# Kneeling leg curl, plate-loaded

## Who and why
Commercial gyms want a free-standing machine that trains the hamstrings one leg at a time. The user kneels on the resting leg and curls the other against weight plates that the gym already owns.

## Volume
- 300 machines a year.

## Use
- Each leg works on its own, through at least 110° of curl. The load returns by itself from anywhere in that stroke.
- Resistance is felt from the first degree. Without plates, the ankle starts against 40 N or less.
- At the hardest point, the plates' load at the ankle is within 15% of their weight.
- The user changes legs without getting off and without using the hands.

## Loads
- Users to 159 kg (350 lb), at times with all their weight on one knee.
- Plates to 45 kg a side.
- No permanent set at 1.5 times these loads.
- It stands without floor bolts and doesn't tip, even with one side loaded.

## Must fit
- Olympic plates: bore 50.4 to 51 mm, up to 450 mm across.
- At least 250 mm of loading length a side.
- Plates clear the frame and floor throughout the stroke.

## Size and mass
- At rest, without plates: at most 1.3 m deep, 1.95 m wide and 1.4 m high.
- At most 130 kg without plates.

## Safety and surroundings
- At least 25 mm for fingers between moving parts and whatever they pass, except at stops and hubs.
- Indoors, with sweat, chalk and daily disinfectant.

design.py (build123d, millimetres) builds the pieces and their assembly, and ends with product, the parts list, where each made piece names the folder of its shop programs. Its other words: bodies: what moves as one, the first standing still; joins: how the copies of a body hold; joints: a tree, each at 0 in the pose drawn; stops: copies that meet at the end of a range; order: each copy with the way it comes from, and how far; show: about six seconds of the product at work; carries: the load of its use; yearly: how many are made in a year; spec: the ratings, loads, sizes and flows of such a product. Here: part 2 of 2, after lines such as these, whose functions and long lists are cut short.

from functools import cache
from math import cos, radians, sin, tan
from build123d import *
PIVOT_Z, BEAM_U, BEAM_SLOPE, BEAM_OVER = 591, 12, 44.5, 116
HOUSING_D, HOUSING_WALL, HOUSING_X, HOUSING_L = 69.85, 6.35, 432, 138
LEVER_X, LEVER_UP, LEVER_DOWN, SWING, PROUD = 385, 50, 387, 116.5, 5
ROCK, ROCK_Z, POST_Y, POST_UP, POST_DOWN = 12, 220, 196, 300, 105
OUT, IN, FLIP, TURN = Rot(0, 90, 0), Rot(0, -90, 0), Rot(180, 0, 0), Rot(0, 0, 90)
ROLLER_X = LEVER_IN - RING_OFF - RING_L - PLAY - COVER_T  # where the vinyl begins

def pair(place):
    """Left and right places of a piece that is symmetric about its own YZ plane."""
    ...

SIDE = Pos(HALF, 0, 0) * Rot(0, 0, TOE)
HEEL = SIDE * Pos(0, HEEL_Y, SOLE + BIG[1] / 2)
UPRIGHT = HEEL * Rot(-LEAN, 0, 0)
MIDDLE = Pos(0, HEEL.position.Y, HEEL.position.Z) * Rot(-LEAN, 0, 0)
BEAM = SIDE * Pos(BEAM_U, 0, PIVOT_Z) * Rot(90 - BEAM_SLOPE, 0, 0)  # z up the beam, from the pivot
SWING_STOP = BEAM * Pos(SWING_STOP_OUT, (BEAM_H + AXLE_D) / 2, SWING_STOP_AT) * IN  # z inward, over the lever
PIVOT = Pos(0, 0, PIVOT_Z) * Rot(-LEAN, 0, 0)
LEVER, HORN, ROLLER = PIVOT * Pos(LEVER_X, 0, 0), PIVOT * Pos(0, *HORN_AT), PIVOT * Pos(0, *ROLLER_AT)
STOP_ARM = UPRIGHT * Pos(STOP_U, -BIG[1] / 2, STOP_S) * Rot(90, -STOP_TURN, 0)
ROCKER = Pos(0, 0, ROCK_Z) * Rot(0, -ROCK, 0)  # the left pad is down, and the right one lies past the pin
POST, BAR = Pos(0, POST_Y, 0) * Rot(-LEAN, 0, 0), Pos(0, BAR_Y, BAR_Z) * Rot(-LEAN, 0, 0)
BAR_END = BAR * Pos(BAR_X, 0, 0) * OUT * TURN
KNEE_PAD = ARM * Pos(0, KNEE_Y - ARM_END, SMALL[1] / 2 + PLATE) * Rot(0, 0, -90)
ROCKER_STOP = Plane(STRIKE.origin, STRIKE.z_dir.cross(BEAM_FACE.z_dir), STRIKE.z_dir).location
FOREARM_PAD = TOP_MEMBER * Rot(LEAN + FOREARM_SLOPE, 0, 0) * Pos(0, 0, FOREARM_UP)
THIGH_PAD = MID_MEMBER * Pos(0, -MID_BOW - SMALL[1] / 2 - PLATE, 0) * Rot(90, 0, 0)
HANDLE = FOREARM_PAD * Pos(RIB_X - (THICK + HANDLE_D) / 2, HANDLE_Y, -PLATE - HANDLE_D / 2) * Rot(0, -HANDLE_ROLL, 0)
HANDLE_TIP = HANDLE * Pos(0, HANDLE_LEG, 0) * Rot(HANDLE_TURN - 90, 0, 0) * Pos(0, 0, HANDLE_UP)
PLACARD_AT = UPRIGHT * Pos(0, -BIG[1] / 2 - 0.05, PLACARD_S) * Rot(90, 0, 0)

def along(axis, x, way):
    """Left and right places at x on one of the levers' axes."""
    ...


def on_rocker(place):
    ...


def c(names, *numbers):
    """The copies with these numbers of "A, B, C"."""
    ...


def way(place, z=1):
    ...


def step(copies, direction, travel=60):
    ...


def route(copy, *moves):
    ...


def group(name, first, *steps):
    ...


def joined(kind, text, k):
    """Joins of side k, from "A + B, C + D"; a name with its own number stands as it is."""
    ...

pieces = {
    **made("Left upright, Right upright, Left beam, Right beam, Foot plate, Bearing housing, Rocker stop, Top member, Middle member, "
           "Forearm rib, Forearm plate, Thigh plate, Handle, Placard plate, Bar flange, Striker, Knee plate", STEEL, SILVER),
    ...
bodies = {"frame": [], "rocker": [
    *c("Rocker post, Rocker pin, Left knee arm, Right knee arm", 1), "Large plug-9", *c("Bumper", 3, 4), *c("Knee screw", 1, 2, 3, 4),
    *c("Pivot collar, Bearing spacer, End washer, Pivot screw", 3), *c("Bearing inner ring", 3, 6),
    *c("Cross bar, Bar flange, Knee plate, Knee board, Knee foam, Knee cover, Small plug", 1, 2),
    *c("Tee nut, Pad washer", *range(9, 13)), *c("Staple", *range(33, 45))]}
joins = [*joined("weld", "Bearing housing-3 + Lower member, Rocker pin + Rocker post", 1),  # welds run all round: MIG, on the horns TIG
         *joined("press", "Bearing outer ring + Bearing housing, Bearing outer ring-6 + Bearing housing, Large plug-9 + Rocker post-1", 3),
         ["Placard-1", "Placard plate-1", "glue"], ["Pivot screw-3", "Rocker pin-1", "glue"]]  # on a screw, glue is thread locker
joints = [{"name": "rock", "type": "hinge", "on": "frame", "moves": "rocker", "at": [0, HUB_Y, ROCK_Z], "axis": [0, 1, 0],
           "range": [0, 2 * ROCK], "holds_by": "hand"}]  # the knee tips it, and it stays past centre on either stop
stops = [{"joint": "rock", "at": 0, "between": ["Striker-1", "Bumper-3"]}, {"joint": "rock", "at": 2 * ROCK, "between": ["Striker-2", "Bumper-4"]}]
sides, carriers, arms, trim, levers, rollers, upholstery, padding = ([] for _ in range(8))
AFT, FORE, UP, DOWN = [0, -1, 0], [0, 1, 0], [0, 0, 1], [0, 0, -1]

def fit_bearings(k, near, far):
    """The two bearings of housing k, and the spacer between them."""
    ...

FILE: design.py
for k, side, hand in ((1, "left", -1), (2, "right", 1)):
    upright, beam, arm = (f"{side.title()} {n}-1" for n in ("upright", "beam", "knee arm"))
    lever, roller, out, inward = f"{side} lever", f"{side} roller", [hand, 0, 0], [-hand, 0, 0]
    my = lambda place, z=1: way(pair(place)[k - 1], z)
    rocked = lambda place: way(on_rocker(place)[k - 1])

    bodies[lever] = [*c("Lever, Pivot shaft, Pivot collar, Bearing spacer, End washer, Pivot screw, Horn core, Core nut, Horn sleeve, Horn collar, "
                        "Horn cap, Horn screw, Roller axle, Roller collar, Set screw, Roller cap, Roller screw", k),
                     *c("Bearing inner ring", k, k + 3), *c("Large plug", k + 4, k + 6)]
    bodies[roller] = [*c("Roller core, Roller foam, Roller sleeve", k), *c("Roller cover", k, k + 2)]
    joints += [{"name": f"{side} curl", "type": "hinge", "on": "frame", "moves": lever, "at": [hand * HOUSING_X, 0, PIVOT_Z], "axis": [-1, 0, 0],
                "range": [0, SWING], "holds_by": "hand"},  # the knee ends the stroke near 110, and weight returns it from the whole swing
               {"name": f"{side} roll", "type": "hinge", "on": lever, "moves": roller, "at": list(along(ROLLER, ROLLER_X, IN)[k - 1].position),
                "axis": [1, 0, 0]}]
    stops += [{"joint": f"{side} curl", "at": 0, "between": c("Lever, Bumper", k)},
              {"joint": f"{side} curl", "at": SWING, "between": c("Lever, Stop sleeve", k)}]

    joins += joined("weld", f"{upright} + {beam}, Foot plate + {beam}, Bearing housing + {beam}, Rocker stop + {beam}, Striker + Rocker stop, Swing stop + {beam}, "
                    f"Stop arm + {upright}, Top member-1 + {upright}, Middle member-1 + {upright}, Lower member-1 + {beam}, "
                    "Forearm rib + Top member-1, Forearm plate + Forearm rib, Handle + Forearm rib, Handle + Forearm plate, "
                    "Thigh plate + Middle member-1, Pivot shaft + Lever, Horn core + Lever, Roller axle + Lever, Core nut + Horn core, "
                    "Horn collar + Horn sleeve, Horn cap + Horn sleeve, Cross bar + Rocker post-1, Bar flange + Cross bar, "
                    f"{arm} + Cross bar, Knee plate + {arm}", k)
    joins += joined("press", f"Bumper + Stop arm, Bumper-{k + 2} + Cross bar, Grip + Handle, Stop sleeve + Swing stop, Bearing outer ring + Bearing housing, "
                    f"Bearing outer ring-{k + 3} + Bearing housing, Large plug + {upright}, Large plug-{k + 2} + {upright}, "
                    f"Large plug-{k + 4} + Lever, Large plug-{k + 6} + Lever, Small plug + {arm}, Round plug + Handle, "
                    f"Roller cover + Roller core, Roller cover-{k + 2} + Roller core", k)
    joins += joined("glue", f"Beam sole + Foot plate, Foot sole + {upright}, Grip cap + Handle, Roller foam + Roller core, Roller sleeve + Roller foam", k)
    joins += joined("glue", "Pivot screw + Pivot shaft, Horn screw + Core nut, Roller screw + Roller axle, Set screw + Roller collar", k)

    sides.append(group(f"{side} side", beam, step(f"Foot plate-{k}", DOWN), step(f"Bearing housing-{k}", out, 200), step(upright, my(SIDE * IN), 120),
                       step(f"Stop arm-{k}", my(STOP_ARM)), step(f"Rocker stop-{k}", my(SIDE * IN)), step(f"Striker-{k}", my(ROCKER_STOP, -1)),
                       step(f"Swing stop-{k}", UP)))
    carriers += [step(f"Forearm rib-{k}", way(MIDDLE), 100), step(f"Forearm plate-{k}", way(FOREARM_PAD)),
                 step(f"Handle-{k}", way(FOREARM_PAD * Rot(-90, 0, 0)), 120), step(f"Thigh plate-{k}", way(THIGH_PAD))]
    arms += [step(f"Cross bar-{k}", rocked(BAR_END)), step(f"Bar flange-{k}", rocked(BAR_END)), step(arm, AFT), step(f"Knee plate-{k}", rocked(KNEE_PAD))]
    trim += [step(c("Beam sole, Foot sole", k), DOWN), step(f"Large plug-{k}", my(UPRIGHT)), step(f"Large plug-{k + 2}", my(HEEL * Rot(90, 0, 0))),
             step(f"Bumper-{k}", my(STOP_ARM)), step(f"Beam cap-{k}", my(BEAM)), step(c("Cap rivet", k, k + 2), my(BEAM * IN)),
             step(f"Stop sleeve-{k}", my(SWING_STOP), 80),
             step(f"Grip-{k}", my(HANDLE_TIP), 180), step(f"Grip cap-{k}", my(HANDLE_TIP)),
             route(f"Round plug-{k}", my(HANDLE * Rot(90, 0, 0), 14), [-hand * 50, 0, 0], [0, 300, 0])]
    levers += [*fit_bearings(k, inward, out),
               group(lever, f"Lever-{k}", step(f"Pivot shaft-{k}", out, 100), step(f"Horn core-{k}", out, 100), step(f"Core nut-{k}", out),
                     step(f"Roller axle-{k}", inward, 100), step(f"Large plug-{k + 4}", way(PIVOT)), step(f"Large plug-{k + 6}", way(PIVOT, -1)),
                     step(f"Pivot collar-{k}", out, 160)),
               route(f"@{lever}", [-hand * 180, 0, 0], [0, -400, 0]), step(f"End washer-{k}", out), step(f"Pivot screw-{k}", out),
               group(f"{side} horn", f"Horn sleeve-{k}", step(f"Horn collar-{k}", inward), step(f"Horn cap-{k}", out)),
               step(f"@{side} horn", out, 450), step(f"Horn screw-{k}", out)]
    rollers += [route(f"Roller collar-{k}", [-hand * 260, 0, 0], [0, -200, 0]), step(f"Set screw-{k}", way(ROLLER * Rot(90, 0, 0))),
                group(roller, f"Roller core-{k}", step(f"Roller foam-{k}", out, 200), step(f"Roller sleeve-{k}", out, 200),
                      step(f"Roller cover-{k}", out), step(f"Roller cover-{k + 2}", inward)),
                route(f"@{roller}", [-hand * 224, 0, 0], [0, -300, 0]), step(f"Roller cap-{k}", inward, 20), step(f"Roller screw-{k}", inward, 30)]

for name, k, place, nuts, staples in (("Forearm", 1, FOREARM_PAD, range(1, 5), range(1, 17)), ("Thigh", 1, THIGH_PAD, range(5, 9), range(17, 33)),
                                      ("Knee", 1, on_rocker(KNEE_PAD)[0], (9, 10), range(33, 39)), ("Knee", 2, on_rocker(KNEE_PAD)[1], (11, 12), range(39, 45))):
    front, back = way(place), way(place, -1)
    screws = c("Knee screw", *[n - 8 for n in nuts]) if name == "Knee" else c("Pad screw", *nuts)
    joins += joined("glue", f"{name} foam + {name} board", k) + [[nut, f"{name} board-{k}", "press"] for nut in c("Tee nut", *nuts)]
    upholstery.append(group(f"{name} pad {k}", f"{name} board-{k}", step(c("Tee nut", *nuts), front), step(f"{name} foam-{k}", front),
                            step(f"{name} cover-{k}", front, 80), step(c("Staple", *staples), back)))
    padding.append([step(f"@{name} pad {k}", front, 20), step(c("Pad washer", *nuts), back, 50), step(screws, back, 70)])

product = {
    "name": "Plate-loaded kneeling leg curl", "yearly": 300, "pieces": pieces, "bodies": bodies, "joins": joins, "joints": joints, "stops": stops,
    "order": [*sides, group("lower tie", "Lower member-1", step("Bearing housing-3", UP)),  # the seats are bored before the frame is closed
              {"put": ["@left side"]}, step("Top member-1", [1, 0, 0]), step("@lower tie", [1, 0, 0]), step("@right side", [1, 0, 0], 100),
              step("Middle member-1", way(THIGH_PAD)), *carriers, *trim,
              *[step(copies, way(PLACARD_AT)) for copies in ("Placard plate-1", c("Placard rivet", 1, 2), "Placard-1")], *upholstery, *levers,
              group("rocker", "Rocker post-1", step("Rocker pin-1", FORE, 120), *arms, step("Pivot collar-3", FORE, 160),
                    step("Large plug-9", way(ROCKER * POST)), step(c("Small plug", 1, 2), AFT),
                    *[step(bumper, way(end)) for bumper, end in zip(c("Bumper", 3, 4), on_rocker(BAR_END))], *padding[2], *padding[3]),
              *fit_bearings(3, AFT, FORE), route("@rocker", [0, -200, 0], [0, 0, 60], [0, -500, 0]), step("End washer-3", FORE), step("Pivot screw-3", FORE),
              *rollers, *padding[0], *padding[1]],
    "show": [{"move": {"right curl": 110}, "seconds": 1.3}, {"move": {"right curl": 0}, "seconds": 1.2}, {"move": {"rock": 2 * ROCK}, "seconds": 0.7},
             {"move": {"left curl": 110}, "seconds": 1.3}, {"move": {"left curl": 0}, "seconds": 1.2}, {"move": {"rock": 0}, "seconds": 0.7}],
    "carries": [{"on": ["Knee cover-1"], "newtons": 1560}, {"on": c("Horn sleeve", 1, 2), "newtons": 880}],
    "spec": {"grams": 115000,
             "loads": [{"on": "Forearm cover-1", "newtons": 800, "way": DOWN}, {"on": "Thigh cover-1", "newtons": 800, "way": way(THIGH_PAD, -1)}]},
}
